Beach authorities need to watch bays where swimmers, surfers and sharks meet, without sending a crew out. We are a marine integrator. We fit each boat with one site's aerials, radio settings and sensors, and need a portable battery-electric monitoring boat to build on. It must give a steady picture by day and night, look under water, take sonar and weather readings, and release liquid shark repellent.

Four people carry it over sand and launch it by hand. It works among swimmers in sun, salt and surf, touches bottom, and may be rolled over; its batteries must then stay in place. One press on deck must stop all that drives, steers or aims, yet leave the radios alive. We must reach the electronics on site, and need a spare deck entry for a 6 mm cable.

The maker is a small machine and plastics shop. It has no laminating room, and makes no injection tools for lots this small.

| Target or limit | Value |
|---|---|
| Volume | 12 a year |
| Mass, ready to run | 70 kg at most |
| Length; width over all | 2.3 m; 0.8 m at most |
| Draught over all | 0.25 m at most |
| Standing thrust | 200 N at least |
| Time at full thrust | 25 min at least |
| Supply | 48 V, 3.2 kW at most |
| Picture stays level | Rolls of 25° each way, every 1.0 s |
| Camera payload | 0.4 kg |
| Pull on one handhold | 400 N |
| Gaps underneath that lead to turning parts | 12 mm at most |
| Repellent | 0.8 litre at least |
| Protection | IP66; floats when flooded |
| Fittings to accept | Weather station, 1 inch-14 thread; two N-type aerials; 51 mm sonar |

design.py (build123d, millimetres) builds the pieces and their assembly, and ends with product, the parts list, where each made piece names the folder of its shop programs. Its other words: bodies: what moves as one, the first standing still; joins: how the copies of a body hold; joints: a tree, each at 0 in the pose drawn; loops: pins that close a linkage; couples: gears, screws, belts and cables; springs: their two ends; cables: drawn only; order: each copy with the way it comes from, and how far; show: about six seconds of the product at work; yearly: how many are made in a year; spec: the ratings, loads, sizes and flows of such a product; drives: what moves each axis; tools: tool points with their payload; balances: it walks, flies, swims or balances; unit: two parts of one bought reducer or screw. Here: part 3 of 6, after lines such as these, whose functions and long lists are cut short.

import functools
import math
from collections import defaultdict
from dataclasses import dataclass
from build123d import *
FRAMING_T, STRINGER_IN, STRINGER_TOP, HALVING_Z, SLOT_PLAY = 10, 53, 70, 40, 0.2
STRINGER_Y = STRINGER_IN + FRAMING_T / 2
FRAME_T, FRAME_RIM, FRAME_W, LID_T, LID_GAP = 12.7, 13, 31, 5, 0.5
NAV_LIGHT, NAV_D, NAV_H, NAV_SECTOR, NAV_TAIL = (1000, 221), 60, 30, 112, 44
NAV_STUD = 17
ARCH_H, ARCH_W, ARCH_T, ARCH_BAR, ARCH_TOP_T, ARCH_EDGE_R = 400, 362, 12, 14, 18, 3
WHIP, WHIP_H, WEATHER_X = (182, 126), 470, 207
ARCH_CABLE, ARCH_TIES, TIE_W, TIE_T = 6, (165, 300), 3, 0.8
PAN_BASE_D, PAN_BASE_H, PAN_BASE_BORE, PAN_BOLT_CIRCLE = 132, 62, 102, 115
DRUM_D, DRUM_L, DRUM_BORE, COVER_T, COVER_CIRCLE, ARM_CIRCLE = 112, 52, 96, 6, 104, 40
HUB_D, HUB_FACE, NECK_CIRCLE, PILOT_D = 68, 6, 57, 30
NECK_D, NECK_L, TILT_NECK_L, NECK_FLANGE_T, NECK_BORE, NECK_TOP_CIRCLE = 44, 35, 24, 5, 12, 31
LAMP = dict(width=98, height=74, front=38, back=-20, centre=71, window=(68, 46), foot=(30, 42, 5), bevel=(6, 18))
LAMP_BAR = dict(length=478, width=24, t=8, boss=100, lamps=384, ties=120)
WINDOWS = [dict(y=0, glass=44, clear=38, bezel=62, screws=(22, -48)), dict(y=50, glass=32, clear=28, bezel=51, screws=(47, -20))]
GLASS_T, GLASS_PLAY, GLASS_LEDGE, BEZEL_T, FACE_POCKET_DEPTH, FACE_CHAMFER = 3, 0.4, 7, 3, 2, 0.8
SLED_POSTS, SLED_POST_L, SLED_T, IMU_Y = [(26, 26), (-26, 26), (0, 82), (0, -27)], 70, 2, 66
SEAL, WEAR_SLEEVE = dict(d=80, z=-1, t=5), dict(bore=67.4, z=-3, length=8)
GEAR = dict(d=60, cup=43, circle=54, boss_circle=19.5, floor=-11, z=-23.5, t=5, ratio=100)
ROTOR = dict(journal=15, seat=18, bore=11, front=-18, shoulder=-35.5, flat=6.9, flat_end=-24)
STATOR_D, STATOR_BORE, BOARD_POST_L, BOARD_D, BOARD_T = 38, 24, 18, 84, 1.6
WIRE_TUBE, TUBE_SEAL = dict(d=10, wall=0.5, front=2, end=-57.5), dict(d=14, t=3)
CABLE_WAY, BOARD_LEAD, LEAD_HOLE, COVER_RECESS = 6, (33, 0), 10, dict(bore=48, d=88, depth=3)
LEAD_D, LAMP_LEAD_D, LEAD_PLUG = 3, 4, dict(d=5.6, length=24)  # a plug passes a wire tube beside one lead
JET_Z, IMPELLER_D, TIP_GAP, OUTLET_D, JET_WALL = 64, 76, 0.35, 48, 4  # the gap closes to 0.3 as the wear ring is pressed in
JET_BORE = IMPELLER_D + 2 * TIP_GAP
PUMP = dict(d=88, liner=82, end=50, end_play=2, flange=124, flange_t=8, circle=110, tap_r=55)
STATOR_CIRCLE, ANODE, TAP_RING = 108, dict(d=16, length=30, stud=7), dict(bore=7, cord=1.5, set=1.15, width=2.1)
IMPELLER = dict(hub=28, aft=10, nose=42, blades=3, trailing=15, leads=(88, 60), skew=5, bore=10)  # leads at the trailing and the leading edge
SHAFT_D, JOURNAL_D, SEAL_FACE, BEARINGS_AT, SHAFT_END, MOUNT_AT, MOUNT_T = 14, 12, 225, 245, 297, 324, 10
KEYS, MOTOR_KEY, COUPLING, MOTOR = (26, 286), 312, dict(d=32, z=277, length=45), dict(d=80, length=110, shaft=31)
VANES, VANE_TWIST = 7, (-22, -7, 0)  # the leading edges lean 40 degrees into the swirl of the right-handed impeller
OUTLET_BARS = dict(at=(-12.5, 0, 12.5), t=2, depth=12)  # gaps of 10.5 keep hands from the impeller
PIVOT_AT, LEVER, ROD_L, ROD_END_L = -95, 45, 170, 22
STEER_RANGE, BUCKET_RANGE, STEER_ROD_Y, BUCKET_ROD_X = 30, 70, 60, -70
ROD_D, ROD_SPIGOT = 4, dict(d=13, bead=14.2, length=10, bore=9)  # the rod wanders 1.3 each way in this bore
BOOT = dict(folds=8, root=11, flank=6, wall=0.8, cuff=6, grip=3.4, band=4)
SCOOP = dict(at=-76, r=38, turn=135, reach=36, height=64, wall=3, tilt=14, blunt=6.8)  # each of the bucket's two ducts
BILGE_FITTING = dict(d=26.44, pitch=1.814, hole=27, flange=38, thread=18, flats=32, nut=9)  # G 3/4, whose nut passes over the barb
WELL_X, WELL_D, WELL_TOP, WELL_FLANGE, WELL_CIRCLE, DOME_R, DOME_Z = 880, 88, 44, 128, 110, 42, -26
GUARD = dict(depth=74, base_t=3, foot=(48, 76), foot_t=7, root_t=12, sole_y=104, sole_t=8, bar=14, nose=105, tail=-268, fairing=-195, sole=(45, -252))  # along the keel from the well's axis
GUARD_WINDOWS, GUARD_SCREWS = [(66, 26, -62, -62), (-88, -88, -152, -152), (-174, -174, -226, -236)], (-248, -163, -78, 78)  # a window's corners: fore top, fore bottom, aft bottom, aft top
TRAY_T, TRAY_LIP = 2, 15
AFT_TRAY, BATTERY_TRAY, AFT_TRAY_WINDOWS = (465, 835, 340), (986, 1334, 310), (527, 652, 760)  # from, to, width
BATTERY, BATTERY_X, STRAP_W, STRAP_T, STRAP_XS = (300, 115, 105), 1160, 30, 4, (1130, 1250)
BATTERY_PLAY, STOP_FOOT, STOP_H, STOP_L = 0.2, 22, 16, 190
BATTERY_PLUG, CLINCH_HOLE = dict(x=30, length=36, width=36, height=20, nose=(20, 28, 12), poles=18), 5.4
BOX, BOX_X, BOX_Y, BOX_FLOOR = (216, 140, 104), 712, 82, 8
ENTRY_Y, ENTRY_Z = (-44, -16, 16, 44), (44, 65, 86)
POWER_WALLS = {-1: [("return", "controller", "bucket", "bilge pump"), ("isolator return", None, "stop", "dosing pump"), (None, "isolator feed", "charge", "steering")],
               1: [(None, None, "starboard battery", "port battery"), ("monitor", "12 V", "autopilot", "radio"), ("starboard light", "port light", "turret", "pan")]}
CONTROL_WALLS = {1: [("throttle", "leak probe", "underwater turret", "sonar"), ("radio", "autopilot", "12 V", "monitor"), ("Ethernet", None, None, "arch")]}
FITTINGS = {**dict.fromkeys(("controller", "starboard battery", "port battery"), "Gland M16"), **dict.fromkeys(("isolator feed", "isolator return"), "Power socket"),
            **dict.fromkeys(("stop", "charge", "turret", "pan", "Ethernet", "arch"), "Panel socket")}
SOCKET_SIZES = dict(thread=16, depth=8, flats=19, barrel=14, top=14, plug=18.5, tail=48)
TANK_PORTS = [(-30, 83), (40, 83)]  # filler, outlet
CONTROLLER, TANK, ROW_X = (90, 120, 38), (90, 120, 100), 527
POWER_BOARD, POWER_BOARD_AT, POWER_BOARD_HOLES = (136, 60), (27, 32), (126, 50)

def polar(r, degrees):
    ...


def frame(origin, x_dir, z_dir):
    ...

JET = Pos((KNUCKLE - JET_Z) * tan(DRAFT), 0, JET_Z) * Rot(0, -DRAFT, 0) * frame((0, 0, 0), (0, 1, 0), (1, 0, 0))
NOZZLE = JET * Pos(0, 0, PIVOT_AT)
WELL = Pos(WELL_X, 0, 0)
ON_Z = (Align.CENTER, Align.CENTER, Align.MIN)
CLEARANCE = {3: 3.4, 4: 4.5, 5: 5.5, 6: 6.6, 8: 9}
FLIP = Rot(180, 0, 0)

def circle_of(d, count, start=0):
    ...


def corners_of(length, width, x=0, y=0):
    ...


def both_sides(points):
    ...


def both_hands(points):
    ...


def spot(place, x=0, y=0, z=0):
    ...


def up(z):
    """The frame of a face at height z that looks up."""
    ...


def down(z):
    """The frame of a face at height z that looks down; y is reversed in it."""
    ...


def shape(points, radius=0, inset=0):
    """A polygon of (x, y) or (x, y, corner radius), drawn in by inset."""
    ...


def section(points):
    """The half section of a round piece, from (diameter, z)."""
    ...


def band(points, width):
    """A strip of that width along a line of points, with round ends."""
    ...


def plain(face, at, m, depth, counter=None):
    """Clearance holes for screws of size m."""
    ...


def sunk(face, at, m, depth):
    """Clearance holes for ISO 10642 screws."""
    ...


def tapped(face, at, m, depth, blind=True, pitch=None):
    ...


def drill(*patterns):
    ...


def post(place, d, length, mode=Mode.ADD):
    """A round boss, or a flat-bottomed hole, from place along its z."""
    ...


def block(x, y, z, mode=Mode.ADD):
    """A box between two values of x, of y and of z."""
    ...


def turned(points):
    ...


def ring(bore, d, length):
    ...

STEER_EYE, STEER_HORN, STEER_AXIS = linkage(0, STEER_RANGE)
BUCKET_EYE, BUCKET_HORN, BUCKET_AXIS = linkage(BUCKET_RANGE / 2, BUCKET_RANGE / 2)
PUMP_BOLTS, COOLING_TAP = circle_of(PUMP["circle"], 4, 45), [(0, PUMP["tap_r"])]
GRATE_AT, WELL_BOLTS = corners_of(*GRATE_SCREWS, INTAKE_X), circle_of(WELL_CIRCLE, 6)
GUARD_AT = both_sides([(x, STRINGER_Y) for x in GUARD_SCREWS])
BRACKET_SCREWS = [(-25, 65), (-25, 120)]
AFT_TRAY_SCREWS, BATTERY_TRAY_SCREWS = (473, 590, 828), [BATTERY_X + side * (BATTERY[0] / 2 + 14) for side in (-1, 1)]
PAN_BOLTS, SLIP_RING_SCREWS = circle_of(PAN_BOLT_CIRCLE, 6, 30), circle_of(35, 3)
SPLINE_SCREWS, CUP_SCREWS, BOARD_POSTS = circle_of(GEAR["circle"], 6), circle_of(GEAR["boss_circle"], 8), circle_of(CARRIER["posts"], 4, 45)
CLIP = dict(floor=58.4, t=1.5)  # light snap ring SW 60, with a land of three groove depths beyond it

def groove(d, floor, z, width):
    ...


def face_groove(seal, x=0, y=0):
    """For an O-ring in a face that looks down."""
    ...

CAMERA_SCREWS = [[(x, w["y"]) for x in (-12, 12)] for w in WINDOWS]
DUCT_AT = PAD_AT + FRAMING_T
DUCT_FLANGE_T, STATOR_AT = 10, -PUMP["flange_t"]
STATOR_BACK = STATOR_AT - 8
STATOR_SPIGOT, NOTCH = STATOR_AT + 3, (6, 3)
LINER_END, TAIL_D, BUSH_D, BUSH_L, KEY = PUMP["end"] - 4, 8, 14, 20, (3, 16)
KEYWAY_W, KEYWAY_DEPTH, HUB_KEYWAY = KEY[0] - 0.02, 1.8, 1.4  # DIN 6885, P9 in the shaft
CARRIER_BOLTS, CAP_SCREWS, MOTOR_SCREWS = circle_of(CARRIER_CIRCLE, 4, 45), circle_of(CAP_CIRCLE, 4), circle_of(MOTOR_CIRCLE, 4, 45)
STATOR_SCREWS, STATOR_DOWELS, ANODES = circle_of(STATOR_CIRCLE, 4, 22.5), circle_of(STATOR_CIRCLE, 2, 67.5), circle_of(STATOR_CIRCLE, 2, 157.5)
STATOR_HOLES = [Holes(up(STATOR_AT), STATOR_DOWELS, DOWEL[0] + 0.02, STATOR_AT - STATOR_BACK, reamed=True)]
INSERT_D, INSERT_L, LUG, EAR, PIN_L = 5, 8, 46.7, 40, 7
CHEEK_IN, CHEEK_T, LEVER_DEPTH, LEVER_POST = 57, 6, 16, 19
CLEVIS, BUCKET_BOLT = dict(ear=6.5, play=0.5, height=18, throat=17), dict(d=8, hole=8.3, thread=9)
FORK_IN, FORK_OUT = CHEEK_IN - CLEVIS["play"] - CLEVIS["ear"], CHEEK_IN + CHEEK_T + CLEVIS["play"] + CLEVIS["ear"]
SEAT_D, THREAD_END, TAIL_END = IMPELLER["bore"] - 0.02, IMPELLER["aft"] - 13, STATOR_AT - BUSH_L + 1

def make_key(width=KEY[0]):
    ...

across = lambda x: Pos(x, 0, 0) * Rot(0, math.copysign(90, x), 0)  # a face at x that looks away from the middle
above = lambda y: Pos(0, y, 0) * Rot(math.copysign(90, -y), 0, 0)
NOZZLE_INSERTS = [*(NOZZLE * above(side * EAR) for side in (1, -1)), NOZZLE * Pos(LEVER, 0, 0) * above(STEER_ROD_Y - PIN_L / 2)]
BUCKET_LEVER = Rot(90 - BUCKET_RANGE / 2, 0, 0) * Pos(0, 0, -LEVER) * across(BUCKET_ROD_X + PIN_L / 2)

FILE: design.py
def make_stator():
    """Straightens the swirl, narrows the jet, and carries the shaft's tail, the nozzle's pivots and a fork for each of the bucket's cheeks. Two dowels locate it; its spigot is loose, and only shuts the wear ring in."""
    hub, waist, neck, d = IMPELLER["hub"], -40, -80, JET_BORE + 2 * JET_WALL
    pivot, spigot = up(PIVOT_AT), PUMP["liner"] - 0.7
    with BuildPart() as part:
        revolve(section([(0, STATOR_AT), (PUMP["flange"], STATOR_AT), (PUMP["flange"], STATOR_BACK), (d, STATOR_BACK), (d, waist), (OUTLET_D + 6, neck), (OUTLET_D + 6, PIVOT_AT), (0, PIVOT_AT)]), Axis.Z)
        for side in (1, -1):
            block((-9, 9), (side * (EAR + 0.5), side * LUG), (PIVOT_AT, STATOR_BACK))
            block((-3, 3), (side * 25, side * LUG), (neck + 8, STATOR_BACK))
            post(pivot * above(side * (EAR + 0.5)), 18, LUG - EAR - 0.5)
            extrude(Plane.XZ * shape([(side * x, z) for x, z in ((30, STATOR_BACK), (CHEEK_IN, STATOR_BACK), (CHEEK_IN, neck + 12), (25, neck + 12))]), 4, both=True)
            fork = [(25, neck + 12, 0), (34, waist - 6, 0), (CHEEK_IN, waist - 12, 10), (FORK_OUT, neck + 12, 10), (FORK_OUT, PIVOT_AT, 0), (FORK_IN, PIVOT_AT, 0), (FORK_IN, neck - 3, 4), (42, neck + 8, 4)]
            extrude(Plane.XZ * shape([(side * x, z, r) for x, z, r in fork]), CLEVIS["height"] / 2, both=True)
            post(pivot * across(side * FORK_IN), CLEVIS["height"], FORK_OUT - FORK_IN)
            block((side * (FORK_IN + CLEVIS["ear"]), side * (FORK_OUT - CLEVIS["ear"])), (-EAR, EAR), (PIVOT_AT - EAR, PIVOT_AT + CLEVIS["throat"]), Mode.SUBTRACT)
            post(pivot * across(side * FORK_IN), BUCKET_BOLT["hole"], FORK_OUT - FORK_IN, Mode.SUBTRACT)
        block((-6, 6), (EAR, PUMP["tap_r"] + 6), (STATOR_BACK - 11, STATOR_BACK))
        revolve(section([(hub, STATOR_AT), (JET_BORE, STATOR_AT), (JET_BORE, waist), (OUTLET_D, neck), (OUTLET_D, PIVOT_AT), (0, PIVOT_AT), (0, neck + 6), (4, neck + 6), (hub, waist)]), Axis.Z, mode=Mode.SUBTRACT)
        vane = Solid.make_loft([Rot(0, 0, twist) * Wire.make_polygon([(r, y, z) for r, y in ((12, -1.25), (40, -1.25), (40, 1.25), (12, 1.25))]) for z, twist in zip((STATOR_AT - 1, -22, waist + 2), VANE_TWIST)])
        with PolarLocations(0, VANES):
            add(vane)
        revolve(section([(JET_BORE, STATOR_AT), (spigot, STATOR_AT), (spigot, STATOR_SPIGOT - 0.6), (spigot - 1, STATOR_SPIGOT), (JET_BORE, STATOR_SPIGOT)]), Axis.Z)
        block((JET_BORE / 2 + 0.1, spigot / 2 - 0.6), (0.25 - NOTCH[0] / 2, NOTCH[0] / 2 - 0.25), (STATOR_SPIGOT, STATOR_SPIGOT + NOTCH[1] - 0.2))
        post(down(STATOR_AT), BUSH_D + 0.4, BUSH_L, Mode.SUBTRACT)
        post(down(STATOR_AT), 5, -neck, Mode.SUBTRACT)  # water to the bush
        for x in OUTLET_BARS["at"]:  # their ends lie within the tube's wall
            extrude(Plane.XZ * band([(x, PIVOT_AT + 2), (x, PIVOT_AT + OUTLET_BARS["depth"])], OUTLET_BARS["t"]), math.sqrt((OUTLET_D / 2 + 1.5) ** 2 - x * x), both=True)
        for points, width in ((PUMP_BOLTS, 13), (ANODES, ANODE["d"] + 1)):  # these bear on the housing
            extrude([up(STATOR_BACK) * band([(x, y), (1.3 * x, 1.3 * y)], width).face() for x, y in points], STATOR_AT - STATOR_BACK, dir=(0, 0, 1), mode=Mode.SUBTRACT)
        for x, y in STATOR_SCREWS:
            post(Pos(x, y, STATOR_BACK), CLEARANCE[5], STATOR_AT - STATOR_BACK, Mode.SUBTRACT)
        drill(*STATOR_HOLES)
        post(Pos(*COOLING_TAP[0], STATOR_AT - TAP_RING["set"]), TAP_RING["bore"] + TAP_RING["cord"] + TAP_RING["width"], TAP_RING["set"], Mode.SUBTRACT)
        post(Pos(*COOLING_TAP[0], STATOR_BACK - 7.5), 5, 16, Mode.SUBTRACT)
        post(up(STATOR_BACK - 5) * above(36), 4.5, PUMP["tap_r"] - 36, Mode.SUBTRACT)
        for side in (1, -1):
            post(pivot * above(side * EAR), 5.25, 10, Mode.SUBTRACT)
    return part.part


def make_tail_bush():
    """Goes onto the shaft first, and is bonded into the stator's wide seat while shims hold the impeller central."""
    d = BUSH_D - 0.06
    return turned([(TAIL_D, 0), (d - 1.5, 0), (d, 1), (d, BUSH_L), (TAIL_D + 1, BUSH_L), (TAIL_D, BUSH_L - 0.5)])


def make_nozzle():
    mouth, exit_d, front, back = OUTLET_D + 14, OUTLET_D + 4, -6, -50
    with BuildPart() as part:
        revolve(section([(mouth, front), (mouth + 6, front), (exit_d + 6, back), (exit_d, back)]), Axis.Z)
        for side in (1, -1):
            extrude(Plane.XZ.offset(-side * (EAR - 5)) * band([(0, 0), (0, -16)], 16), 5, both=True)
        extrude(Plane.XZ.offset(0.5 - EAR) * shape([(6, -10, 0), (LEVER + 17, 13.5, 9), (20, back + 4, 0), (6, back + 4, 0)]), LEVER_DEPTH, dir=(0, -1, 0))  # the lever, a deep web on the tube
        with Locations(Pos(LEVER, 0, 0) * above(EAR - 0.5 - LEVER_DEPTH)):
            add(turned([(0, 0), (LEVER_POST, 0), (LEVER_POST, LEVER_DEPTH), (12, STEER_ROD_Y - PIN_L / 2 - EAR + 0.5 + LEVER_DEPTH), (0, STEER_ROD_Y - PIN_L / 2 - EAR + 0.5 + LEVER_DEPTH)]))
        revolve(section([(0, front + 6.5), (mouth - 3, front + 6.5), (mouth - 3, front - 1), (mouth - 0.4, front - 2), (exit_d, back), (0, back)]), Axis.Z, mode=Mode.SUBTRACT)
        for place in NOZZLE_INSERTS:
            post(NOZZLE.inverse() * place * FLIP, INSERT_D, INSERT_L + 0.3, Mode.SUBTRACT)
    return part.part


def scoop_plan(wall):
    """Both ducts from above: an arc each from the splitter, and a straight run out to the side. With no wall, the room that the water takes."""
    s = SCOOP
    r, heading = s["r"] + wall, s["turn"] - 90
    rim = lambda angle: Vector(s["r"], 0) + Vector(*polar(r, 180 + angle))
    start = math.degrees(math.acos(s["r"] / r))
    lip = rim(s["turn"]) + Vector(*polar(s["reach"], heading))
    with BuildSketch() as sketch:
        with BuildLine():
            ThreePointArc(rim(start), rim(90), rim(s["turn"]))
            Polyline(rim(s["turn"]), lip, (lip.X, 0), (0, 0), *([rim(start)] if wall else []))
        make_face()
        mirror(about=Plane.YZ)
    return sketch.sketch


def make_bucket():
    """Drawn lowered. A splitter parts the jet into two ducts, which throw it forward, outward and under the bottom; the nozzle feeds one or the other, and so steers astern. Full power puts 2.7 N m on the servo."""
    s, lever = SCOOP, tuple(BUCKET_LEVER.position)[1:]
    ducts, arm = Pos(0, 0, s["at"]) * Rot(s["tilt"], 0, 0), s["height"] / 2 + 6
    roof, floor = (tuple(spot(ducts, 0, y, z))[1:] for y, z in ((arm, -22), (-arm, -18)))
    with BuildPart() as part:
        extrude(ducts * (Plane.XZ * scoop_plan(s["wall"])), s["height"] / 2 + s["wall"], both=True)
        with BuildSketch(Plane.YZ, mode=Mode.PRIVATE) as cheek:
            Circle(12)
            add([band([(0, 0), lever, roof], 14), band([(0, 0), (-36, -64), floor], 14), shape([(0, 0), lever, (-20, -36)])])
        for side in (1, -1):
            extrude(Pos(side * (CHEEK_IN + CHEEK_T / 2), 0, 0) * cheek.sketch, CHEEK_T / 2, both=True)
            post(across(side * CHEEK_IN), BUCKET_BOLT["hole"], CHEEK_T, Mode.SUBTRACT)
        extrude(ducts * (Plane.XZ * scoop_plan(0)), s["height"] / 2, both=True, mode=Mode.SUBTRACT)
        with Locations(ducts):  # the splitter ends where it is 1.2 thick
            Box(4, s["height"], 2 * s["blunt"], mode=Mode.SUBTRACT)
        post(BUCKET_LEVER * FLIP, 13, -BUCKET_ROD_X - PIN_L / 2 - CHEEK_IN)
        post(BUCKET_LEVER * FLIP, INSERT_D, INSERT_L + 2, Mode.SUBTRACT)
    return part.part


def make_push_rod():
    """M4 at both ends, in the rod ends."""
    with BuildPart() as part:
        Cylinder(ROD_D / 2, ROD_L - 2 * (ROD_END_L - 10), align=ON_Z)
    return part.part


# A servo's frame: its output on z, the horn's outer face at z = 0, its case toward +x.
SERVO = dict(top=-7.5, flange=-21.5, bottom=-63.5, ears=(-20, 56), x=(-15, 51), width=30)
STEER_SERVO = JET * frame((STEER_AXIS[0], STEER_ROD_Y - PIN_L / 2, STEER_AXIS[1]), (0, 0, 1), (0, 1, 0))
BUCKET_SERVO = JET * frame((BUCKET_ROD_X - PIN_L / 2, BUCKET_AXIS[0], BUCKET_AXIS[1]), (0, 0, 1), (1, 0, 0))
SERVO_EARS = [(x, 0) for x in SERVO["ears"]]
STRINGER_OUT, BRACKET_T, SHELF_T = STRINGER_IN + FRAMING_T, 6, 10


def servo_bracket(servo, side, blocks):
    """A foot on the stringer's outer face, the blocks that lead up from it, and a shelf with a window for the servo."""
    place, span = JET.inverse() * servo, (STEER_AXIS[1] - 26, STEER_AXIS[1] + 62)
    with BuildPart() as part:
        for x, y in blocks:
            block([side * v for v in x], y, span)
        with BuildSketch(Plane(place * up(SERVO["flange"] - SHELF_T))):
            with Locations((sum(SERVO["x"]) / 2, 0)):
                Rectangle(span[1] - span[0], 40)
        extrude(amount=SHELF_T)
        with BuildSketch(Plane(place * up(SERVO["bottom"]))):
            with Locations((sum(SERVO["x"]) / 2, 0)):
                Rectangle(SERVO["x"][1] - SERVO["x"][0] + 0.8, SERVO["width"] + 0.8)
        extrude(amount=-SERVO["bottom"], mode=Mode.SUBTRACT)
        for x, y in SERVO_EARS:
            post(place * Pos(x, y, SERVO["flange"] - SHELF_T), 3.3, SHELF_T, Mode.SUBTRACT)
        for y, z in BRACKET_SCREWS:
            post(Pos(0, y, z) * across(side * STRINGER_OUT), CLEARANCE[4], BRACKET_T, Mode.SUBTRACT)
    return part.part


def make_steering_bracket():
    return servo_bracket(STEER_SERVO, 1, [((STRINGER_OUT, STRINGER_OUT + BRACKET_T), (-40, STEER_ROD_Y - PIN_L / 2 + SERVO["flange"]))])


def make_bucket_bracket():
    shelf = -BUCKET_ROD_X + PIN_L / 2 - SERVO["flange"]
    return servo_bracket(BUCKET_SERVO, -1, [((STRINGER_OUT, STRINGER_OUT + BRACKET_T), (-40, 8)), ((STRINGER_OUT, shelf + SHELF_T), (0, 8)), ((shelf, shelf + SHELF_T), (0, BUCKET_AXIS[0] - 19))])


# ================================================================ Underwater turret
WELL_FLANGE_T, DOME_RING_T, DOME_FLANGE = 5, 9, (100, 4)
DOME_SEAL, ROOF_SEAL, PAN_SERVO_D = dict(bore=88, z=-WELL_FLANGE_T), dict(bore=41, z=WELL_TOP), 50
WELL_ROOF, YOKE_TOP, YOKE_GAP, YOKE_T, YOKE_LEG = WELL_TOP - 4, WELL_TOP - 8, 24, 4, 7
WELL_RING_T, CAMERA_PIN = 11, dict(d=4, bore=2.2, length=13)
PAN_SERVO_SCREWS, YOKE_SCREWS, TILT_SERVO_EARS = circle_of(34, 3), [(-6.5, 0), (6.5, 0)], [(0, -14), (0, 14)]
WELL_HOLES = [plain(down(-WELL_FLANGE_T), WELL_BOLTS, 4, WELL_FLANGE_T), plain(up(WELL_TOP), PAN_SERVO_SCREWS, 3, WELL_TOP - WELL_ROOF)]
DOME_RING_HOLES = [sunk(down(-DOME_RING_T), WELL_BOLTS, 4, DOME_RING_T)]
UNDER_TILT = WELL * frame((0, YOKE_GAP / 2 + YOKE_LEG, DOME_Z), (1, 0, 0), (0, 1, 0))


def make_well():
    bore = WELL_D - 8
    with BuildPart() as part:
        revolve(section([(bore, -WELL_FLANGE_T), (WELL_FLANGE, -WELL_FLANGE_T), (WELL_FLANGE, 0), (WELL_D, 0), (WELL_D, WELL_TOP - 1), (WELL_D - 2, WELL_TOP), (22, WELL_TOP), (22, WELL_ROOF), (bore, WELL_ROOF)]), Axis.Z)
        face_groove(DOME_SEAL)
        drill(*WELL_HOLES)
    return part.part


def make_well_ring():
    """Bonded inside the keel pad. Its inserts are blind, so that the dome comes off from outside and no screw leads water in."""
    with BuildPart() as part:
        with BuildSketch():
            Circle(WELL_FLANGE / 2)
            Rectangle(WELL_FLANGE + 2, 2 * STRINGER_IN - 1, mode=Mode.INTERSECT)
            Circle(WELL_D / 2 + 0.5, mode=Mode.SUBTRACT)
        extrude(amount=WELL_RING_T)
        for x, y in WELL_BOLTS:
            post(Pos(x, y), INSERT_D, INSERT_L + 0.5, Mode.SUBTRACT)
    return part.part


def make_dome_ring():
    with BuildPart() as part:
        revolve(section([(2 * DOME_R + 1, -DOME_RING_T), (WELL_FLANGE - 5, -DOME_RING_T), (WELL_FLANGE, -DOME_RING_T + 4), (WELL_FLANGE, 0), (DOME_FLANGE[0] + 1, 0),
                         (DOME_FLANGE[0] + 1, -DOME_FLANGE[1]), (2 * DOME_R + 1, -DOME_FLANGE[1])]), Axis.Z)
        drill(*DOME_RING_HOLES)
    return part.part


def guard_tail(wall):
    """Fairs the dome's wake: sections across the keel, from behind the well's flange aft."""
    front, rows = -WELL_FLANGE / 2 - 2 - wall, ((0, 1), (0.35, 0.82), (0.7, 0.48), (1, 0.2))
    return Solid.make_loft([(Plane.YZ.offset(front + (GUARD["fairing"] + wall - front) * along) * Wire.make_ellipse(size * (DOME_R - DOME_Z - 6) - wall, size * DOME_R - wall, Plane.XY.rotated((0, 0, 90)))) for along, size in rows])


def make_dome_guard():
    """Bedded under the keel pad and screwed to the stringers. Two splayed runners, with windows for the camera, take a grounding, and reach past the centre of mass, with or without batteries.
    The dome comes out between them."""
    g, (inner, outer) = GUARD, GUARD["foot"]
    side_view = [(g["nose"], 0, 0), (g["nose"], -g["foot_t"], 0), (g["sole"][0], -g["depth"], 30), (g["sole"][1], -g["depth"], 12), (g["tail"], -g["foot_t"], 0), (g["tail"], 0, 0)]
    end_view = [(inner, 0, 0), (inner, -g["foot_t"], 0), (outer + 3 - g["root_t"], -g["foot_t"], 0), (g["sole_y"] - g["sole_t"], -g["depth"], 2), (g["sole_y"], -g["depth"], 2), (outer, 0, 0)]
    with BuildPart() as part:
        extrude(Plane.XZ * shape(side_view), g["sole_y"], both=True)
        for corners in GUARD_WINDOWS:
            extrude(Plane.XZ * shape(list(zip(corners, (-g["bar"], g["bar"] - g["depth"], g["bar"] - g["depth"], -g["bar"]))), 12), g["sole_y"], both=True, mode=Mode.SUBTRACT)
        extrude([(Plane.YZ * shape([(side * y, z, r) for y, z, r in end_view])).face() for side in (1, -1)], -g["tail"], both=True, mode=Mode.INTERSECT)
        block((g["tail"], g["nose"]), (-inner, inner), (-g["base_t"], 0))
        add(guard_tail(0))
        add(guard_tail(g["base_t"]), mode=Mode.SUBTRACT)
        post(down(0), WELL_FLANGE + 1, g["bar"], Mode.SUBTRACT)
        block((g["tail"], g["nose"]), (-outer, outer), (0, g["depth"]), Mode.SUBTRACT)
        drill(plain(down(-g["foot_t"]), GUARD_AT, 4, g["foot_t"]))
    return part.part


def make_yoke():
    half = YOKE_GAP / 2
    with BuildPart() as part:
        block((-10, 10), (-half - YOKE_LEG, half + YOKE_LEG), (DOME_Z - 19, YOKE_TOP))
        fillet(part.edges().filter_by(Axis.Y).group_by(Axis.Z)[0], 8)
        block((-10, 10), (-half, half), (DOME_Z - 19, YOKE_TOP - YOKE_T), Mode.SUBTRACT)
        for (x, y), d in (*((p, CLEARANCE[3]) for p in YOKE_SCREWS), ((0, 0), 5)):
            post(Pos(x, y, YOKE_TOP - YOKE_T), d, YOKE_T, Mode.SUBTRACT)
        leg = WELL.inverse() * UNDER_TILT
        for (x, y), d in (*((p, 1.7) for p in TILT_SERVO_EARS), ((0, 0), 7)):
            post(leg * Pos(x, y, -YOKE_LEG), d, YOKE_LEG, Mode.SUBTRACT)
        post(leg * up(-YOKE_GAP - 2 * YOKE_LEG), CAMERA_PIN["d"] + 0.3, YOKE_LEG, Mode.SUBTRACT)
    return part.part


# ================================================================ Trays, straps and the distribution board
ears_of = lambda x, y, length: [(x - length / 2 - 6, y), (x + length / 2 + 6, y)]
ROW_EARS = ears_of(ROW_X, -BOX_Y - 8, CONTROLLER[0]) + ears_of(ROW_X, BOX_Y + 8, TANK[0])
BOX_EARS = [p for side in (-1, 1) for p in ears_of(BOX_X, side * BOX_Y, BOX[0])]
STRAP_HALF = BATTERY[1] + 2 * BATTERY_PLAY
STRAP_FEET = both_sides([(x, STRAP_HALF + 16) for x in STRAP_XS])
STRAP_SECTION = both_hands([(-STRAP_HALF - 26, STRAP_T / 2), (-STRAP_HALF - STRAP_T / 2, STRAP_T / 2), (-STRAP_HALF - STRAP_T / 2, BATTERY[2] + STRAP_T / 2)])
STOP_SECTION = [(TRAY_T / 2, STOP_H), (TRAY_T / 2, TRAY_T / 2), (STOP_FOOT, TRAY_T / 2)]
STOP_SCREWS = both_hands([(STRINGER_Y, BATTERY_TRAY_SCREWS[1] - BATTERY_X - BATTERY[0] / 2 - BATTERY_PLAY)])
tray_section = lambda width: both_hands([((TRAY_T - width) / 2, TRAY_LIP), ((TRAY_T - width) / 2, TRAY_T / 2)])
on_stringers = lambda xs: both_sides([(x, STRINGER_Y) for x in xs])

def bent_strip(points, t, width):
    """Sheet bent through these (y, z) corners of its middle, with an inside radius of one thickness."""
    with BuildPart() as part:
        with BuildSketch(Plane.YZ):
            with BuildLine():
                FilletPolyline(points, radius=1.5 * t)
            trace(line_width=t)
        extrude(amount=width / 2, both=True)
    return part.part


def tray(sizes, pilots, pilot_d, screws, windows):
    start, end, width = sizes
    with BuildPart() as part:
        with Locations(((start + end) / 2, 0)):
            add(bent_strip(tray_section(width), TRAY_T, end - start))
        with BuildSketch():
            for points, d in ((pilots, pilot_d), (on_stringers(screws), CLEARANCE[4])):
                with Locations(points):
                    Circle(d / 2)
            with Locations(windows):
                RectangleRounded(70, 70, 12)
        extrude(amount=TRAY_T, mode=Mode.SUBTRACT)
    return part.part


def make_equipment_tray():
    return tray(AFT_TRAY, ROW_EARS + BOX_EARS, 3.3, AFT_TRAY_SCREWS, [(x, 0) for x in AFT_TRAY_WINDOWS])


def make_battery_tray():
    return tray(BATTERY_TRAY, STRAP_FEET, CLINCH_HOLE, BATTERY_TRAY_SCREWS, [(BATTERY_X + 100 * k, 0) for k in (-1, 0, 1)])


def make_battery_strap():
    with BuildPart() as part:
        add(bent_strip(STRAP_SECTION, STRAP_T, STRAP_W))
        for _, y in STRAP_FEET[1:3]:
            post(Pos(0, y), CLEARANCE[4], STRAP_T, Mode.SUBTRACT)
    return part.part


def make_battery_stop():
    """An angle at each end of the batteries; its upright's outer face is at y = 0."""
    with BuildPart() as part:
        add(bent_strip(STOP_SECTION, TRAY_T, STOP_L))
        for x, y in STOP_SCREWS:
            post(Pos(x, y), CLEARANCE[4], TRAY_T, Mode.SUBTRACT)
    return part.part


def make_power_board():
    with BuildPart() as part:
        with BuildSketch():
            RectangleRounded(*POWER_BOARD, 3)
            with Locations(corners_of(*POWER_BOARD_HOLES)):
                Circle(1.6, mode=Mode.SUBTRACT)
        extrude(amount=BOARD_T)
    return part.part


# ================================================================ Standard parts
STANDARDS = {"Cap screw": "ISO4762", "Button screw": "ISO7380", "Countersunk screw": "ISO10642", "Bolt": "ISO4017", "Set screw": "ISO4026", "Tapping screw": "TAPPING", "Lock nut": "ISO10511",
             "Thin nut": "ISO4035", "Washer": "ISO7089", "Insert": "INSERT", "O-ring": "ORING", "Gland": "GLAND", "Dowel": "ISO2338", "Clinch nut": "CLINCH"}
CAP_D, SOCKET, FLATS = {3: 5.5, 4: 7, 5: 8.5, 6: 10}, {3: 2, 4: 2.5, 5: 4, 6: 4}, {3: 5.5, 4: 7, 6: 10, 8: 13, 10: 16, 12: 18}
LOCK_NUT, WASHER = {6: (5.2, 7), 8: (6.8, 9.2), 10: (8.4, 11.4)}, {5: (5.3, 10, 1)}
GLAND = {12: (15, 16.7, 22, 6), 16: (19, 21.2, 25, 10)}  # flats, cap, height, bore; the seal closes on cables of 3 to 6 and of 5 to 10, and is drawn open
LARGE_WASHER, FLANGE_NUT_H = (5.3, 15, 2), 4.6


def hexagon(flats, z0, z1, mode=Mode.ADD):
    with BuildSketch(Plane.XY.offset(z0), mode=Mode.PRIVATE) as sketch:
        RegularPolygon(flats / 2, 6, major_radius=False)
    extrude(sketch.sketch, z1 - z0, mode=mode)


def make_standard(name):
    """A standard part from its name, such as Cap screw M4x12."""
    kind, size = name.rsplit(" ", 1)
    d, length = (*map(float, size.lstrip("M").split("x")), 0)[:2]
    shank = [(0, -length), (0.8 * d, -length), (d, 0.1 * d - length)]
    with BuildPart() as part:
        if kind == "O-ring":
            Torus((d + length) / 2, length / 2)
        elif kind == "Washer":
            add(ring(*WASHER[d]))
        elif kind == "Dowel":
            revolve(section([(0, 0), (0.8 * d, 0), (d, 0.1 * d), (d, length - 0.1 * d), (0.8 * d, length), (0, length)]), Axis.Z)
        elif kind == "Clinch nut":
            revolve(section([(d, -0.9), (CLINCH_HOLE, -0.9), (CLINCH_HOLE, 0), (7.9, 0), (7.9, 2), (d, 2)]), Axis.Z)
        elif kind == "Insert":
            revolve(section([(d, 0), (d + 1, 0), (d + 1, -length), (d, -length)]), Axis.Z)
        elif kind == "Gland":
            flats, cap, top, bore = GLAND[d]
            revolve(section([(0, -8), (d, -8), (d, 0), (0.8 * flats, 0), (0.8 * flats, 5.5), (cap, 5.5), (cap, top - 6), (0.95 * cap, top - 5), (0.8 * flats, top), (0, top)]), Axis.Z)
            hexagon(flats, 0, 3.5)
            post(up(-8), bore, top + 8, Mode.SUBTRACT)
        elif kind.endswith("nut"):
            body, top = LOCK_NUT[d] if kind == "Lock nut" else (d / 2, d / 2)
            hexagon(FLATS[d], 0, body)
            post(up(0), 0.92 * FLATS[d], top)
            post(up(0), d, top, Mode.SUBTRACT)
        elif kind == "Bolt":
            revolve(section([*shank, (d, 0), (0, 0)]), Axis.Z)
            hexagon(FLATS[d], 0, round(d * 2 / 3, 1))
        elif kind == "Tapping screw":
            revolve(section([(0, -length), (0.2 * d, -length), (d, 0.8 * d - length), (d, 0), (1.9 * d, 0), (1.9 * d, 0.48 * d), (1.24 * d, 0.83 * d), (0, 0.83 * d)]), Axis.Z)
            hexagon(0.6 * d, 0.3 * d, d, Mode.SUBTRACT)
        else:
            sink = round(2.24 * d, 1)
            head = {"Cap screw": [(d, 0), (CAP_D[d], 0), (CAP_D[d], 0.9 * d), (CAP_D[d] - 0.2 * d, d)], "Set screw": [(d, 0)], "Countersunk screw": [(d, (d - sink) / 2), (sink, 0)],
                    "Button screw": [(d, 0), (1.9 * d, 0), (1.9 * d, 0.1 * d), (1.5 * d, 0.38 * d), (0.9 * d, 0.55 * d)]}[kind]
            top = head[-1][1]
            revolve(section([*shank, *head, (0, top)]), Axis.Z)
            hexagon(SOCKET[d] * (0.8 if kind == "Set screw" else 1), top - 0.45 * d, top, Mode.SUBTRACT)
    return part.part


def make_flange_nut():
    with BuildPart() as part:
        add(ring(3, 8, 1))
        hexagon(FLATS[3], 1, 3.4)
        post(up(0), 5, FLANGE_NUT_H)
        post(up(0), 3, FLANGE_NUT_H, Mode.SUBTRACT)
    return part.part


def make_cable_tie(width, depth, lead):
    """Round a bar, and a lead that lies along the middle of the bar's +y face."""
    loop = shape(both_hands([(width / 2, -depth / 2, 0), (width / 2, depth / 2, 0), (0.42 * lead, depth / 2 + lead, 0.4 * lead)]))
    with BuildPart() as part:
        with BuildSketch():
            add(loop)
            offset(amount=TIE_T)
            with Locations((width / 2 + 2, 0)):
                Rectangle(4, 4)
            add(loop, mode=Mode.SUBTRACT)
        extrude(amount=TIE_W / 2, both=True)
    return part.part


def make_standoff(length):
    """Hexagonal, M3 male below and female above."""
    with BuildPart() as part:
        hexagon(FLATS[3], 0, length)
        post(down(0), 3, STANDOFF_STUD)
        post(down(length), 3, STANDOFF_BORE, Mode.SUBTRACT)
    return part.part


def make_race(bore, d, width, outer):
    """One ring of a bearing."""
    split_d = bore + 0.33 * (d - bore) if bore < 20 else (bore + d) / 2
    return ring(split_d + 0.3, d, width) if outer else ring(bore, split_d - 0.1, width)


# ================================================================ Bought units of the turret
STANDOFF_STUD, STANDOFF_BORE, CUP_FLOOR_T = 5, 8, 2
MAGNET_L, SLIP_RING_T, SLIP_RING_L, STEM_D, STEM_FLAT = 8, 3, 42, 8.7, 3.5
GEAR_TOP, MAGNET_Z = GEAR["z"] + GEAR["t"], ROTOR["shoulder"] - MAGNET_L - 0.5
SLIP_RING_Z, STEM_TOP, SOCKET_FOOT, SOCKET_TOP = -PAN_BASE_H - LID_T, HUB_FACE + 4, HUB_FACE - 2.4, HUB_FACE + LAMP_BAR["t"] - 1.4
ELBOW, SOCKET_LUG, LAMP_LEAD_Z = dict(length=14, width=4, height=4.5), 20, HUB_FACE + 5


def make_lip_seal():
    """Two lips with grease between them. The outer one rises to the sleeve, so that water presses it on and runs off it."""
    lip, d, t = HUB_D - 0.4, SEAL["d"], SEAL["t"]
    return turned([(lip, 0.6), (HUB_D + 4, 2), (d - 3, 2), (d - 3, 0), (d, 0), (d, t), (d - 4, t), (lip, t + 0.8), (lip, t), (HUB_D + 3, t - 1.2), (HUB_D + 3, 3), (lip, 1.6)])


def make_tube_seal():
    """Keeps the rain that follows the cables out of the drum."""
    bore, d, t = WIRE_TUBE["d"], TUBE_SEAL["d"], TUBE_SEAL["t"]
    return turned([(bore + 0.6, 0), (d, 0), (d, t), (bore + 0.6, t), (bore - 0.5, t - 1), (bore - 0.5, t - 1.6)])


def make_lead_seal():
    """Shuts the tilt neck round the head's lead."""
    return ring(LEAD_D, NECK_BORE + 1.2, 10)


def make_retaining_ring():
    with BuildPart() as part:
        add(ring(CLIP["floor"], 64, CLIP["t"]))
        block((0, 40), (-3, 3), (0, CLIP["t"]), Mode.SUBTRACT)
    return part.part


def make_circular_spline():
    with BuildPart() as part:
        revolve(section([(GEAR["cup"] + 0.1, GEAR["z"]), (GEAR["d"], GEAR["z"]), (GEAR["d"], GEAR_TOP), (GEAR["cup"] + 0.1, GEAR_TOP)]), Axis.Z)
        drill(*SPLINE_HOLES)
    return part.part


SPLINE_HOLES = [tapped(down(GEAR["z"]), SPLINE_SCREWS, 3, GEAR["t"], blind=False)]


def make_flexspline():
    """Its boss is centred by the wire tube."""
    cup, floor, bore = GEAR["cup"], GEAR["floor"], WIRE_TUBE["d"] + 0.04
    with BuildPart() as part:
        revolve(section([(bore, floor), (27, floor), (27, floor - 0.5), (cup, floor - 0.5), (cup, GEAR["z"]), (cup - 1.2, GEAR["z"]), (cup - 1.2, floor - 1.1), (27, floor - 1.1),
                         (27, floor - CUP_FLOOR_T), (bore, floor - CUP_FLOOR_T)]), Axis.Z)
        drill(plain(down(floor - CUP_FLOOR_T), CUP_SCREWS, 3, CUP_FLOOR_T))
    return part.part


def make_wave_generator():
    bore, foot, d = ROTOR["journal"] + 0.04, ROTOR["shoulder"] + 10, GEAR["cup"] - 1.3
    with BuildPart() as part:
        revolve(section([(bore, foot), (17.8, foot), (17.8, GEAR["z"]), (d, GEAR["z"]), (d, GEAR_TOP), (bore, GEAR_TOP)]), Axis.Z)
        block((ROTOR["flat"] + 0.03, bore), (-5, 5), (GEAR["z"], GEAR_TOP))
    return part.part


def make_grommet(hole, wall, lead):
    """Snaps into a hole in a wall, and seals round a lead."""
    neck, lip = hole + 0.8, hole + 1.6
    return turned([(lead, -0.8), (lip, -0.8), (lip, 0), (neck, 0), (neck, wall), (lip, wall), (lip, wall + 0.8), (lead, wall + 0.8)])


def make_elbow_grommet():
    """Moulded onto a drive's lead. The lead's flat inner plug passes the hole, and the lead lies along the link's groove."""
    wall = COVER_T - COVER_RECESS["depth"]
    with BuildPart() as part:
        revolve(section([(0, 0), (LEAD_HOLE + 0.8, 0), (LEAD_HOLE + 0.8, wall), (LEAD_HOLE + 1.6, wall), (LEAD_HOLE + 1.6, wall + 0.8), (0, wall + 0.8)]), Axis.Z)
        block((-ELBOW["length"] / 2, ELBOW["length"] / 2), (-ELBOW["width"] / 2, ELBOW["width"] / 2), (-ELBOW["height"], 0))
    return part.part


def make_lead_plug():
    """Both halves, mated; it lies along z."""
    with BuildPart() as part:
        with Locations(up(-LEAD_PLUG["length"] / 2)):
            add(ring(LEAD_D, LEAD_PLUG["d"], LEAD_PLUG["length"]))
        groove(LEAD_PLUG["d"], LEAD_PLUG["d"] - 0.8, -0.3, 0.6)
    return part.part


def stem(d, flat, foot, top):
    """Round, with a flat where it enters the turret's socket."""
    with BuildPart() as part:
        post(up(foot), d, top - foot)
        block((flat, d), (-d, d), (SOCKET_FOOT - 0.6, top), Mode.SUBTRACT)
    return part.part


def make_turret_socket():
    """Five leads are moulded into it. Squeezed between hub and neck it seals the wire tube, and its lugs in the lamp bar's slot turn the slip ring, which plugs in from below."""
    with BuildPart() as part:
        post(up(SOCKET_FOOT), PILOT_D - 0.1, SOCKET_TOP - SOCKET_FOOT)
        block((0.1 - CABLE_WAY / 2, CABLE_WAY / 2 - 0.1), (-SOCKET_LUG, SOCKET_LUG), (HUB_FACE + 0.5, SOCKET_TOP))
        add(stem(STEM_D - 0.3, STEM_FLAT - 0.15, SOCKET_FOOT - 1, STEM_TOP + 0.2), mode=Mode.SUBTRACT)
    return part.part


def make_slip_ring():
    """Its flange lies under the lid, at z = 0."""
    with BuildPart() as part:
        revolve(section([(9.2, 0), (44.5, 0), (44.5, -SLIP_RING_T), (22, -SLIP_RING_T), (22, -SLIP_RING_L), (0, -SLIP_RING_L), (0, -20), (9.2, -20)]), Axis.Z)
        drill(plain(up(0), SLIP_RING_SCREWS, 3, SLIP_RING_T))
    return part.part


def make_slip_ring_rotor():
    """Its stem runs up through the wire tube and ends in a keyed plug."""
    return stem(STEM_D, STEM_FLAT, SLIP_RING_Z - 19.8, STEM_TOP)


def camera_holes(w):
    return tapped(down(0), [(x, y - w["y"]) for x, y in CAMERA_SCREWS[WINDOWS.index(w)]], 3, 6)


def make_camera(w):
    """A core on the sled and a lens up to its window."""
    lens, length = w["glass"] - 9, SLED_POST_L + 3
    with BuildPart() as part:
        extrude(shape(corners_of(34, 34)[:2] + corners_of(34, 34)[:1:-1], 3), 42)
        revolve(section([(0, 42), (lens - 6, 42), (lens - 6, 52), (lens, 56), (lens, length), (lens - 4, length), (lens - 12, length - 5), (0, length - 3)]), Axis.Z)
        drill(camera_holes(w))
    return part.part


def make_window(w):
    with BuildPart() as part:
        Cylinder(w["glass"] / 2, GLASS_T, align=ON_Z)
    return part.part


def make_floodlamp():
    """A finned case between two end caps, on a slotted foot; it shines along x."""
    p, (foot_l, foot_w, floor) = LAMP, LAMP["foot"]
    high, low, half = p["centre"] + p["height"] / 2, p["centre"] - p["height"] / 2, p["width"] / 2
    side = lambda less: Plane.XZ * shape([(p["front"] - less, low + less, 6), (p["front"] - less, high - less, 6), (p["back"] + less, high - less - 4, 28), (p["back"] + less, low + less + 4, 28)])
    with BuildPart() as part:
        extrude(side(0), half, both=True)
        fillet(part.faces().filter_by(Plane.XZ).edges(), 5.5)
        block((p["back"] - 1, p["front"] + 1), (10 - half, half - 10), (low - 1, high + 1), Mode.SUBTRACT)
        extrude(side(2), half - 10, both=True)
        inset, drop = p["bevel"]
        extrude(Plane.YZ * shape(both_hands([(half - inset, low), (half, low + drop), (half, high - drop), (half - inset, high)])), p["width"], both=True, mode=Mode.INTERSECT)
        for k in range(-3, 4):
            block((p["back"], p["back"] + 18), (10 - half, half - 10), (p["centre"] + 8 * k - 2.5, p["centre"] + 8 * k + 2.5), Mode.SUBTRACT)
        extrude(LAMP_FRONT * up(-17) * lamp_window(), 20, mode=Mode.SUBTRACT)
        for y, z in corners_of(40, p["window"][1] + 10):
            post(LAMP_FRONT * Pos(y, z, -3), 4.5, 2.5)
        for x in (p["front"] - 12, p["front"] - 19, p["front"] - 26):  # grooves between the ribs on top
            block((x - 1.5, x + 1.5), (10 - half, half - 10), (high - 5, high), Mode.SUBTRACT)
        for way in (1, -1):
            for z in (low + 11, high - 11):
                post(Pos(p["front"] - 12, 0, z) * above(way * (half - 5)), 5, 4.5)
            post(Pos(0, 0, 22) * above(way * foot_w / 2), 10, 4)
        extrude(Plane.XZ * shape([(-foot_l / 2, 0, 0), (foot_l / 2, 0, 0), (foot_l / 2 - 4, low + 4, 0), (4 - foot_l / 2, low + 4, 0)]), foot_w / 2, both=True)
        block((-8, foot_l), (-6.6, 6.6), (floor, floor + 9), Mode.SUBTRACT)
        extrude(band([(0, 0), (foot_l, 0)], 8.4), floor, mode=Mode.SUBTRACT)
    return part.part


LAMP_FRONT = frame((LAMP["front"], 0, LAMP["centre"]), (0, 1, 0), (1, 0, 0))


def lamp_window():
    return shape(both_hands(both_sides([(LAMP["window"][0] / 2, LAMP["window"][1] / 2)])), 3)


def make_reflector():
    with BuildPart() as part:
        extrude(up(-17) * lamp_window(), 14)
        with GridLocations(22, 22, 3, 2):
            add(turned([(0, -13.5), (4, -14), (5, -15), (8, -15), (16, -10), (21, -3), (0, -3)]), mode=Mode.SUBTRACT)
    return part.part


# ================================================================ Bought fittings on deck and arch
def nav_dome():
    with BuildPart() as part:
        with BuildSketch(Plane.XZ):
            add(shape([(0, 0, 0), (NAV_D / 2, 0, 0), (NAV_D / 2 - 2, NAV_H - 3, 11), (0, NAV_H, 0)]))
        revolve(axis=Axis.Z)
    return part.part


def nav_sector(middle=0):
    return Rot(0, 0, middle - NAV_SECTOR / 2) * Solid.revolve(section([(NAV_D - 20, 2), (NAV_D + 2, 2), (NAV_D + 2, NAV_H - 10), (NAV_D - 20, NAV_H - 10)]).face(), NAV_SECTOR, Axis.Z)


def make_nav_light(side):
    """A dome with a tail aft; it shines from dead ahead round to its own side."""
    tail = lambda z, tip, half: up(z) * shape(both_sides([(-15, half, 0), (-tip, 0.36 * half, 5)])).face()
    with BuildPart() as part:
        add(nav_dome())
        loft([tail(0.6, NAV_TAIL, 25), tail(NAV_H - 7, NAV_D / 2 - 5, 17)], ruled=True)  # it stands clear of the deck's ramp
        add(nav_sector(side * NAV_SECTOR / 2), mode=Mode.SUBTRACT)
        post(down(0), 10, NAV_STUD)
    return part.part


def make_nav_lens():
    with BuildPart() as part:
        add(nav_dome())
        add(nav_sector(), mode=Mode.INTERSECT)
    return part.part


WHIP_BASE_H = 45


def make_whip_base():
    """An N bulkhead socket with the whip's plug on it."""
    with BuildPart() as part:
        revolve(section([(0, -14), (15.875, -14), (15.875, 0), (22, 0), (22, 3), (16, 3), (16, 18), (20, 20), (20, 34), (17, 36), (17, WHIP_BASE_H), (0, WHIP_BASE_H)]), Axis.Z)
        hexagon(19, 3, 8)
    return part.part


def make_whip():
    foot, collar = WHIP_BASE_H, WHIP_BASE_H + 55
    return turned([(0, foot), (24, foot), (24, collar - 18), (27, collar - 16), (27, collar - 3), (20, collar + 2), (20, WHIP_H - 18), (22, WHIP_H - 18), (22, WHIP_H - 2), (18, WHIP_H), (0, WHIP_H)])


def make_weather_station():
    """Ultrasonic: the wind blows through the gap under the cap."""
    with BuildPart() as part:
        revolve(section([(0, -ARCH_TOP_T), (25.4, -ARCH_TOP_T), (25.4, 0), (32, 0), (32, 26), (30, 27), (30, 72), (42, 74), (44, 77), (44, 88), (68, 88), (72, 91), (72, 122), (68, 124), (0, 124)]), Axis.Z)
        with BuildSketch(Plane.XZ):
            add(shape([(0, 133, 0), (34, 133, 0), (37, 135, 0), (37, 141, 0), (35.5, 143, 0), (34, 173, 7), (0, 175, 0)]))
        revolve(axis=Axis.Z)
        for x, y in circle_of(56, 4, 45):
            post(Pos(x, y, 124), 6, 9)
        block((-16, 3), (10, 16), (26, 48), Mode.SUBTRACT)  # the stem's side outlet, not used
        block((11, 16), (-2.5, 2.5), (30, 54), Mode.SUBTRACT)  # a slot in its front
        for x, y in circle_of(52, 10):  # flutes on the stem's nut
            post(Pos(x, y, 73), 11, 11, Mode.SUBTRACT)
    return part.part


SPINDLE, KNOB = dict(d=8, flat=3, foot=-15, top=25), dict(d=30, foot=5.5, top=33, rib=(7, 5), screw=18)
ISOLATOR_BUSH, ISOLATOR_NUT_H, ISOLATOR_THROW = 8, 5, 90
KNOB_HOLES = [tapped(up(KNOB["screw"]) * across(KNOB["d"] / 2), [(0, 0)], 4, KNOB["d"] / 2 - SPINDLE["flat"] - 0.5, blind=False)]


def make_isolator():
    """Hangs under the lid by its bush. The spindle's lug swings in a pocket, from on to off."""
    with BuildPart() as part:
        block((-22, 22), (-22, 22), (-LID_T - 40, -LID_T))
        fillet(part.edges().filter_by(Axis.Z), 6)
        post(up(-LID_T), 21.9, LID_T)
        post(up(0), 20, ISOLATOR_BUSH)
        post(up(SPINDLE["foot"] - 0.1), SPINDLE["d"] + 0.1, SPINDLE["top"], Mode.SUBTRACT)
        block((-1.52, 11), (-1.52, 11), (SPINDLE["foot"] - 0.1, SPINDLE["foot"] + 4.1), Mode.SUBTRACT)
    return part.part


def make_isolator_spindle():
    s = SPINDLE
    with BuildPart() as part:
        post(up(s["foot"]), s["d"], s["top"] - s["foot"])
        block((0, 10), (-1.5, 1.5), (s["foot"], s["foot"] + 4))
        block((s["flat"], s["d"]), (-s["d"], s["d"]), (ISOLATOR_BUSH + 0.5, s["top"]), Mode.SUBTRACT)
    return part.part


def make_isolator_nut():
    with BuildPart() as part:
        add(ring(20, 32, 1.5))
        hexagon(27, 1.5, ISOLATOR_NUT_H)
        post(up(0), 20, ISOLATOR_NUT_H, Mode.SUBTRACT)
    return part.part


def make_isolator_knob():
    """Its bore has a flat, and a set screw holds it on."""
    k, s = KNOB, SPINDLE
    with BuildPart() as part:
        revolve(section([(21, k["foot"]), (k["d"], k["foot"]), (k["d"], k["top"] - 3), (k["d"] - 3, k["top"]), (0, k["top"]), (0, s["top"]), (s["d"] + 0.06, s["top"]), (s["d"] + 0.06, ISOLATOR_BUSH + 1), (21, ISOLATOR_BUSH + 1)]), Axis.Z)
        block((s["flat"] + 0.03, s["d"]), (-s["d"] / 2, s["d"] / 2), (ISOLATOR_BUSH + 1, s["top"]))
        extrude(up(k["top"]) * band([(-9, 0), (9, 0)], k["rib"][0]), k["rib"][1])
        drill(*KNOB_HOLES)
    return part.part


def make_deck_socket():
    """A bulkhead socket with its screw cap on, for a gland's hole."""
    with BuildPart() as part:
        revolve(section([(0, -12), (9, -12), (9, -8), (12, -8), (12, 5.5), (16.7, 5.5), (16.7, 16), (15.9, 17), (12, 22), (9, 23.5), (0, 23.5)]), Axis.Z)
        hexagon(15, 0, 3.5)
    return part.part


def make_blanking_plug():
    return turned([(0, 6), (5, 6), (6.04, 7), (6.04, 22), (9, 22), (9, 23.5), (0, 23.5)])


def make_stop_button():
    return turned([(0, -30), (14, -30), (14, -10), (16, -10), (16, 0), (20, 0), (20, 5), (17, 9), (10, 10), (9, 24), (6, 26), (0, 26)])


MOTOR_FACE, PIVOT_THREAD, HORN_T, EAR_T = MOUNT_AT + MOUNT_T, 6, 6, 3
BARB_HEX, BARB_END, BILGE_BARB, BILGE_HOSE = DUCT_AT + DUCT_FLANGE_T + 1, DUCT_AT + 32, 42, dict(bore=19, d=24)
SET_SCREW_TOP = SEAT_D / 2 - KEYWAY_DEPTH + KEY[0] + 8
MOTOR_HOLES = [tapped(down(0), MOTOR_SCREWS, 5, 10)]
COUPLING_HOLES = [tapped(up(z) * across(COUPLING["d"] / 2), [(0, 0)], 4, COUPLING["d"] / 2 - 6, blind=False) for z in (KEYS[1], MOTOR_KEY)]
HORN_HOLES = [tapped(up(0), [(LEVER, 0)], 4, HORN_T, blind=False)]
ROD_END_HOLES = [tapped(across(ROD_END_L), [(0, 0)], 4, 11)]
PAN_SERVO_HOLES, PAN_OUTPUT_HOLES = [tapped(down(WELL_TOP), PAN_SERVO_SCREWS, 3, 8)], [tapped(down(YOKE_TOP), YOKE_SCREWS, 3, 8)]
BOX_LID_AT, BOX_LID_T, BOX_WALL, BOX_END_WALL = corners_of(BOX[0] - 14, BOX[1] - 14), 4, 3, 5
POWER_ENTRIES, CONTROL_ENTRIES = ({name: frame((end * BOX[0] / 2, y, z), (0, 1, 0), (end, 0, 0)) for end, rows in walls.items() for z, row in zip(ENTRY_Z, rows) for y, name in zip(ENTRY_Y, row) if name}
                                  for walls in (POWER_WALLS, CONTROL_WALLS))
box_holes = lambda entries: [tapped(up(BOX[2] - BOX_LID_T), BOX_LID_AT, 4, 10),
                             *(tapped(place, [(0, 0)], SOCKET_SIZES["thread"] if name in FITTINGS else 12, BOX_END_WALL, blind=False, pitch=1.5) for name, place in entries.items())]
TANK_HOLES = [tapped(frame((-TANK[0] / 2, *port), (0, 1, 0), (-1, 0, 0)), [(0, 0)], SOCKET_SIZES["thread"], SOCKET_SIZES["depth"] + 3, pitch=1.5) for port in TANK_PORTS]
MOTOR_BARBS, SONAR_H, PUMP_H, PUMP_BARB = (22, 88), 42, 58, 22
module_ears = lambda x, y, length, *_: [(x - length / 2 + 4, y), (x + length / 2 - 4, y)]
BOARD_BOSSES, BOARD_BOSS_H = corners_of(*POWER_BOARD_HOLES, *POWER_BOARD_AT), 5


def make_jet_motor():
    """Water-jacketed; its face is at z = 0."""
    d, length = MOTOR["d"], MOTOR["length"]
    with BuildPart() as part:
        revolve(section([(10.2, -3), (29.9, -3), (29.9, 0), (d - 10, 0), (d - 10, 10), (d, 10), (d, length - 10), (d - 10, length - 10), (d - 10, length), (0, length), (0, 30), (10.2, 30)]), Axis.Z)
        for z in MOTOR_BARBS:
            post(up(z) * above(d / 2 - 1), 6, 13)
        drill(*MOTOR_HOLES)
    return part.part


def make_motor_shaft():
    with BuildPart() as part:
        post(up(-MOTOR["shaft"]), SEAT_D, MOTOR["shaft"] + 29.8)
        with Locations(up(MOTOR_KEY - MOTOR_FACE)):
            add(make_key(KEYWAY_W), mode=Mode.SUBTRACT)
    return part.part


def make_coupling():
    c, bore = COUPLING, IMPELLER["bore"]
    with BuildPart() as part:
        with Locations(up(c["z"])):
            add(ring(bore, c["d"], c["length"]))
        groove(c["d"], c["d"] - 3, c["z"] + c["length"] / 2 - 4, 8)
        block((0, bore / 2 + HUB_KEYWAY), (-KEY[0] / 2, KEY[0] / 2), (c["z"], MOUNT_AT), Mode.SUBTRACT)
        drill(*COUPLING_HOLES)
    return part.part


def make_servo():
    s = SERVO
    with BuildPart() as part:
        block(s["x"], (-s["width"] / 2, s["width"] / 2), (s["bottom"], s["top"]))
        fillet(part.edges().filter_by(Axis.Z), 3)
        block((s["ears"][0] - 5, s["ears"][1] + 5), (-12, 12), (s["flange"], s["flange"] + EAR_T))
        post(down(s["top"]), 8.1, 10, Mode.SUBTRACT)
        drill(plain(up(s["flange"] + EAR_T), SERVO_EARS, 4, EAR_T))
    return part.part


def make_servo_horn():
    with BuildPart() as part:
        extrude(band([(0, 0), (LEVER, 0)], 12), -HORN_T)
        post(down(0), 18, -SERVO["top"] - 0.2)
        post(down(0), 8, 9.8 - SERVO["top"])
        drill(*HORN_HOLES)
    return part.part


def make_rod_end():
    with BuildPart() as part:
        Cylinder(7, PIN_L - 0.1)
        post(across(4), 6.6, ROD_END_L - 4)
        Cylinder(2.53, PIN_L, mode=Mode.SUBTRACT)
        drill(*ROD_END_HOLES)
    return part.part


def make_pivot_screw():
    """A shoulder screw; its shoulder stands on z = 0."""
    with BuildPart() as part:
        revolve(section([(0, -PIVOT_THREAD), (4, -PIVOT_THREAD), (4, 0), (5, 0), (5, PIN_L), (9, PIN_L), (9, PIN_L + 3), (0, PIN_L + 3)]), Axis.Z)
        hexagon(2.5, PIN_L + 1, PIN_L + 3, Mode.SUBTRACT)
    return part.part


def make_bucket_bolt():
    """A shoulder screw through both ears of a fork; its shoulder stands on z = 0."""
    d, thread, length = BUCKET_BOLT["d"], BUCKET_BOLT["thread"], FORK_OUT - FORK_IN
    with BuildPart() as part:
        revolve(section([(0, -thread), (5, -thread), (6, 0.5 - thread), (6, 0), (d, 0), (d, length), (13, length), (13, length + 5), (12, length + 5.5), (0, length + 5.5)]), Axis.Z)
        hexagon(4, length + 2.5, length + 5.5, Mode.SUBTRACT)
    return part.part


BOOT_FOOT, CUFF_AT = 2.2, ROD_END_L + 2.5 + BOOT["cuff"]  # beyond the spigot's flange, and from the rod's aft eye
BOOT_COLLAR = ROD_SPIGOT["d"] + 2


def make_rod_spigot():
    """Bedded in the transom. The rod swings free in its bore, and the boot is clamped behind its bead."""
    s = ROD_SPIGOT
    return turned([(s["bore"], s["length"]), (s["d"] - 1, s["length"]), (s["bead"], s["length"] - 2), (s["d"], s["length"] - 2.5), (s["d"], 2), (20, 2), (22, 0), (13.9, 0), (13.9, -3), (12, -3), (12, -12), (s["bore"], -12)])


def on_rod(pins, distance):
    """On a push rod's axis, that far from its aft eye."""
    return pins[0].position + (pins[1].position - pins[0].position).normalized() * distance


def make_boot(spigot, pins):
    """Its collar sits on the spigot and its cuff grips the rod, so nothing slides in a seal, and the folds follow the rod's stroke and swing. The sea presses both ends on."""
    b, start = BOOT, ROD_SPIGOT["length"] + 1
    cuff, end = (spot(spigot.inverse(), *on_rod(pins, CUFF_AT - back)) for back in (0, b["cuff"]))
    step = (cuff - Vector(0, 0, start + 1)) / (2 * b["folds"])
    depth, wall = math.sqrt(b["flank"] ** 2 - step.Z ** 2), b["wall"] * b["flank"] / step.Z
    folds = lambda way: [(b["root"] + 2 * depth * (k % 2) + way * wall, Vector(0, 0, start) + step * k) for k in range(1, 2 * b["folds"] + 1)]
    rings = lambda rows: [Pos(centre) * Face(Wire.make_circle(d / 2)) for d, centre in rows]
    collar, neck = ROD_SPIGOT["d"] - 0.8, b["grip"] + 4
    with BuildPart() as part:
        loft(rings([(BOOT_COLLAR, (0, 0, BOOT_FOOT)), (BOOT_COLLAR, (0, 0, start - 1)), *folds(1), (neck, cuff), (neck, end)]), ruled=True)
        loft(rings([(collar, (0, 0, BOOT_FOOT)), (collar, (0, 0, start)), *folds(-1), (b["grip"], cuff - (0, 0, 0.8)), (b["grip"], end)]), ruled=True, mode=Mode.SUBTRACT)
    return part.part


def make_boot_band():
    with BuildPart() as part:
        post(up(0), BOOT_COLLAR + 0.7, BOOT["band"])
        block((-2, 2), (-BOOT_COLLAR / 2 - 2.5, 0), (0, BOOT["band"]))
        post(up(0), BOOT_COLLAR - 0.3, BOOT["band"], Mode.SUBTRACT)
    return part.part


def make_hull_fitting():
    return turned([(4, 2), (20, 2), (22, 0), (13.9, 0), (13.9, -3), (12, -3), (12, -12), (6, -12), (6, -23), (7.2, -23), (5.6, -28), (4, -28)])


def make_bilge_fitting():
    f, barb = BILGE_FITTING, BILGE_HOSE["bore"]
    return turned([(15, 3), (f["flange"] - 2, 3), (f["flange"], 0), (f["d"], 0), (f["d"], -f["thread"]), (barb - 1, -f["thread"]), (barb - 1, 7 - BILGE_BARB), (barb + 0.6, 7 - BILGE_BARB), (barb - 2, -BILGE_BARB), (15, -BILGE_BARB)])


def make_bilge_nut():
    f = BILGE_FITTING
    with BuildPart() as part:
        hexagon(f["flats"], 0, f["nut"])
        post(up(0), f["flange"], 2)
        post(up(0), f["d"], f["nut"], Mode.SUBTRACT)
    return part.part


def make_hose_barb():
    """Screwed into the pump housing through duct, pad and skin, so that no joint carries the cooling water. It also leads the anodes' current inboard."""
    with BuildPart() as part:
        revolve(section([(0, -7), (6, -7), (6, BARB_END - 5), (7.2, BARB_END - 5), (5.6, BARB_END), (0, BARB_END)]), Axis.Z)
        hexagon(8, BARB_HEX, BARB_HEX + 4)
        post(up(-7), 4, BARB_END + 7, Mode.SUBTRACT)
    return part.part


def make_anode():
    """Its steel stud screws into the housing's bare thread; it holds nothing."""
    a = ANODE
    with BuildPart() as part:
        revolve(section([(0, -a["stud"]), (6, -a["stud"]), (6, 0), (a["d"], 0), (a["d"], a["length"] - 6), (0, a["length"] - 6)]), Axis.Z)
        hexagon(FLATS[8], a["length"] - 6, a["length"])
    return part.part
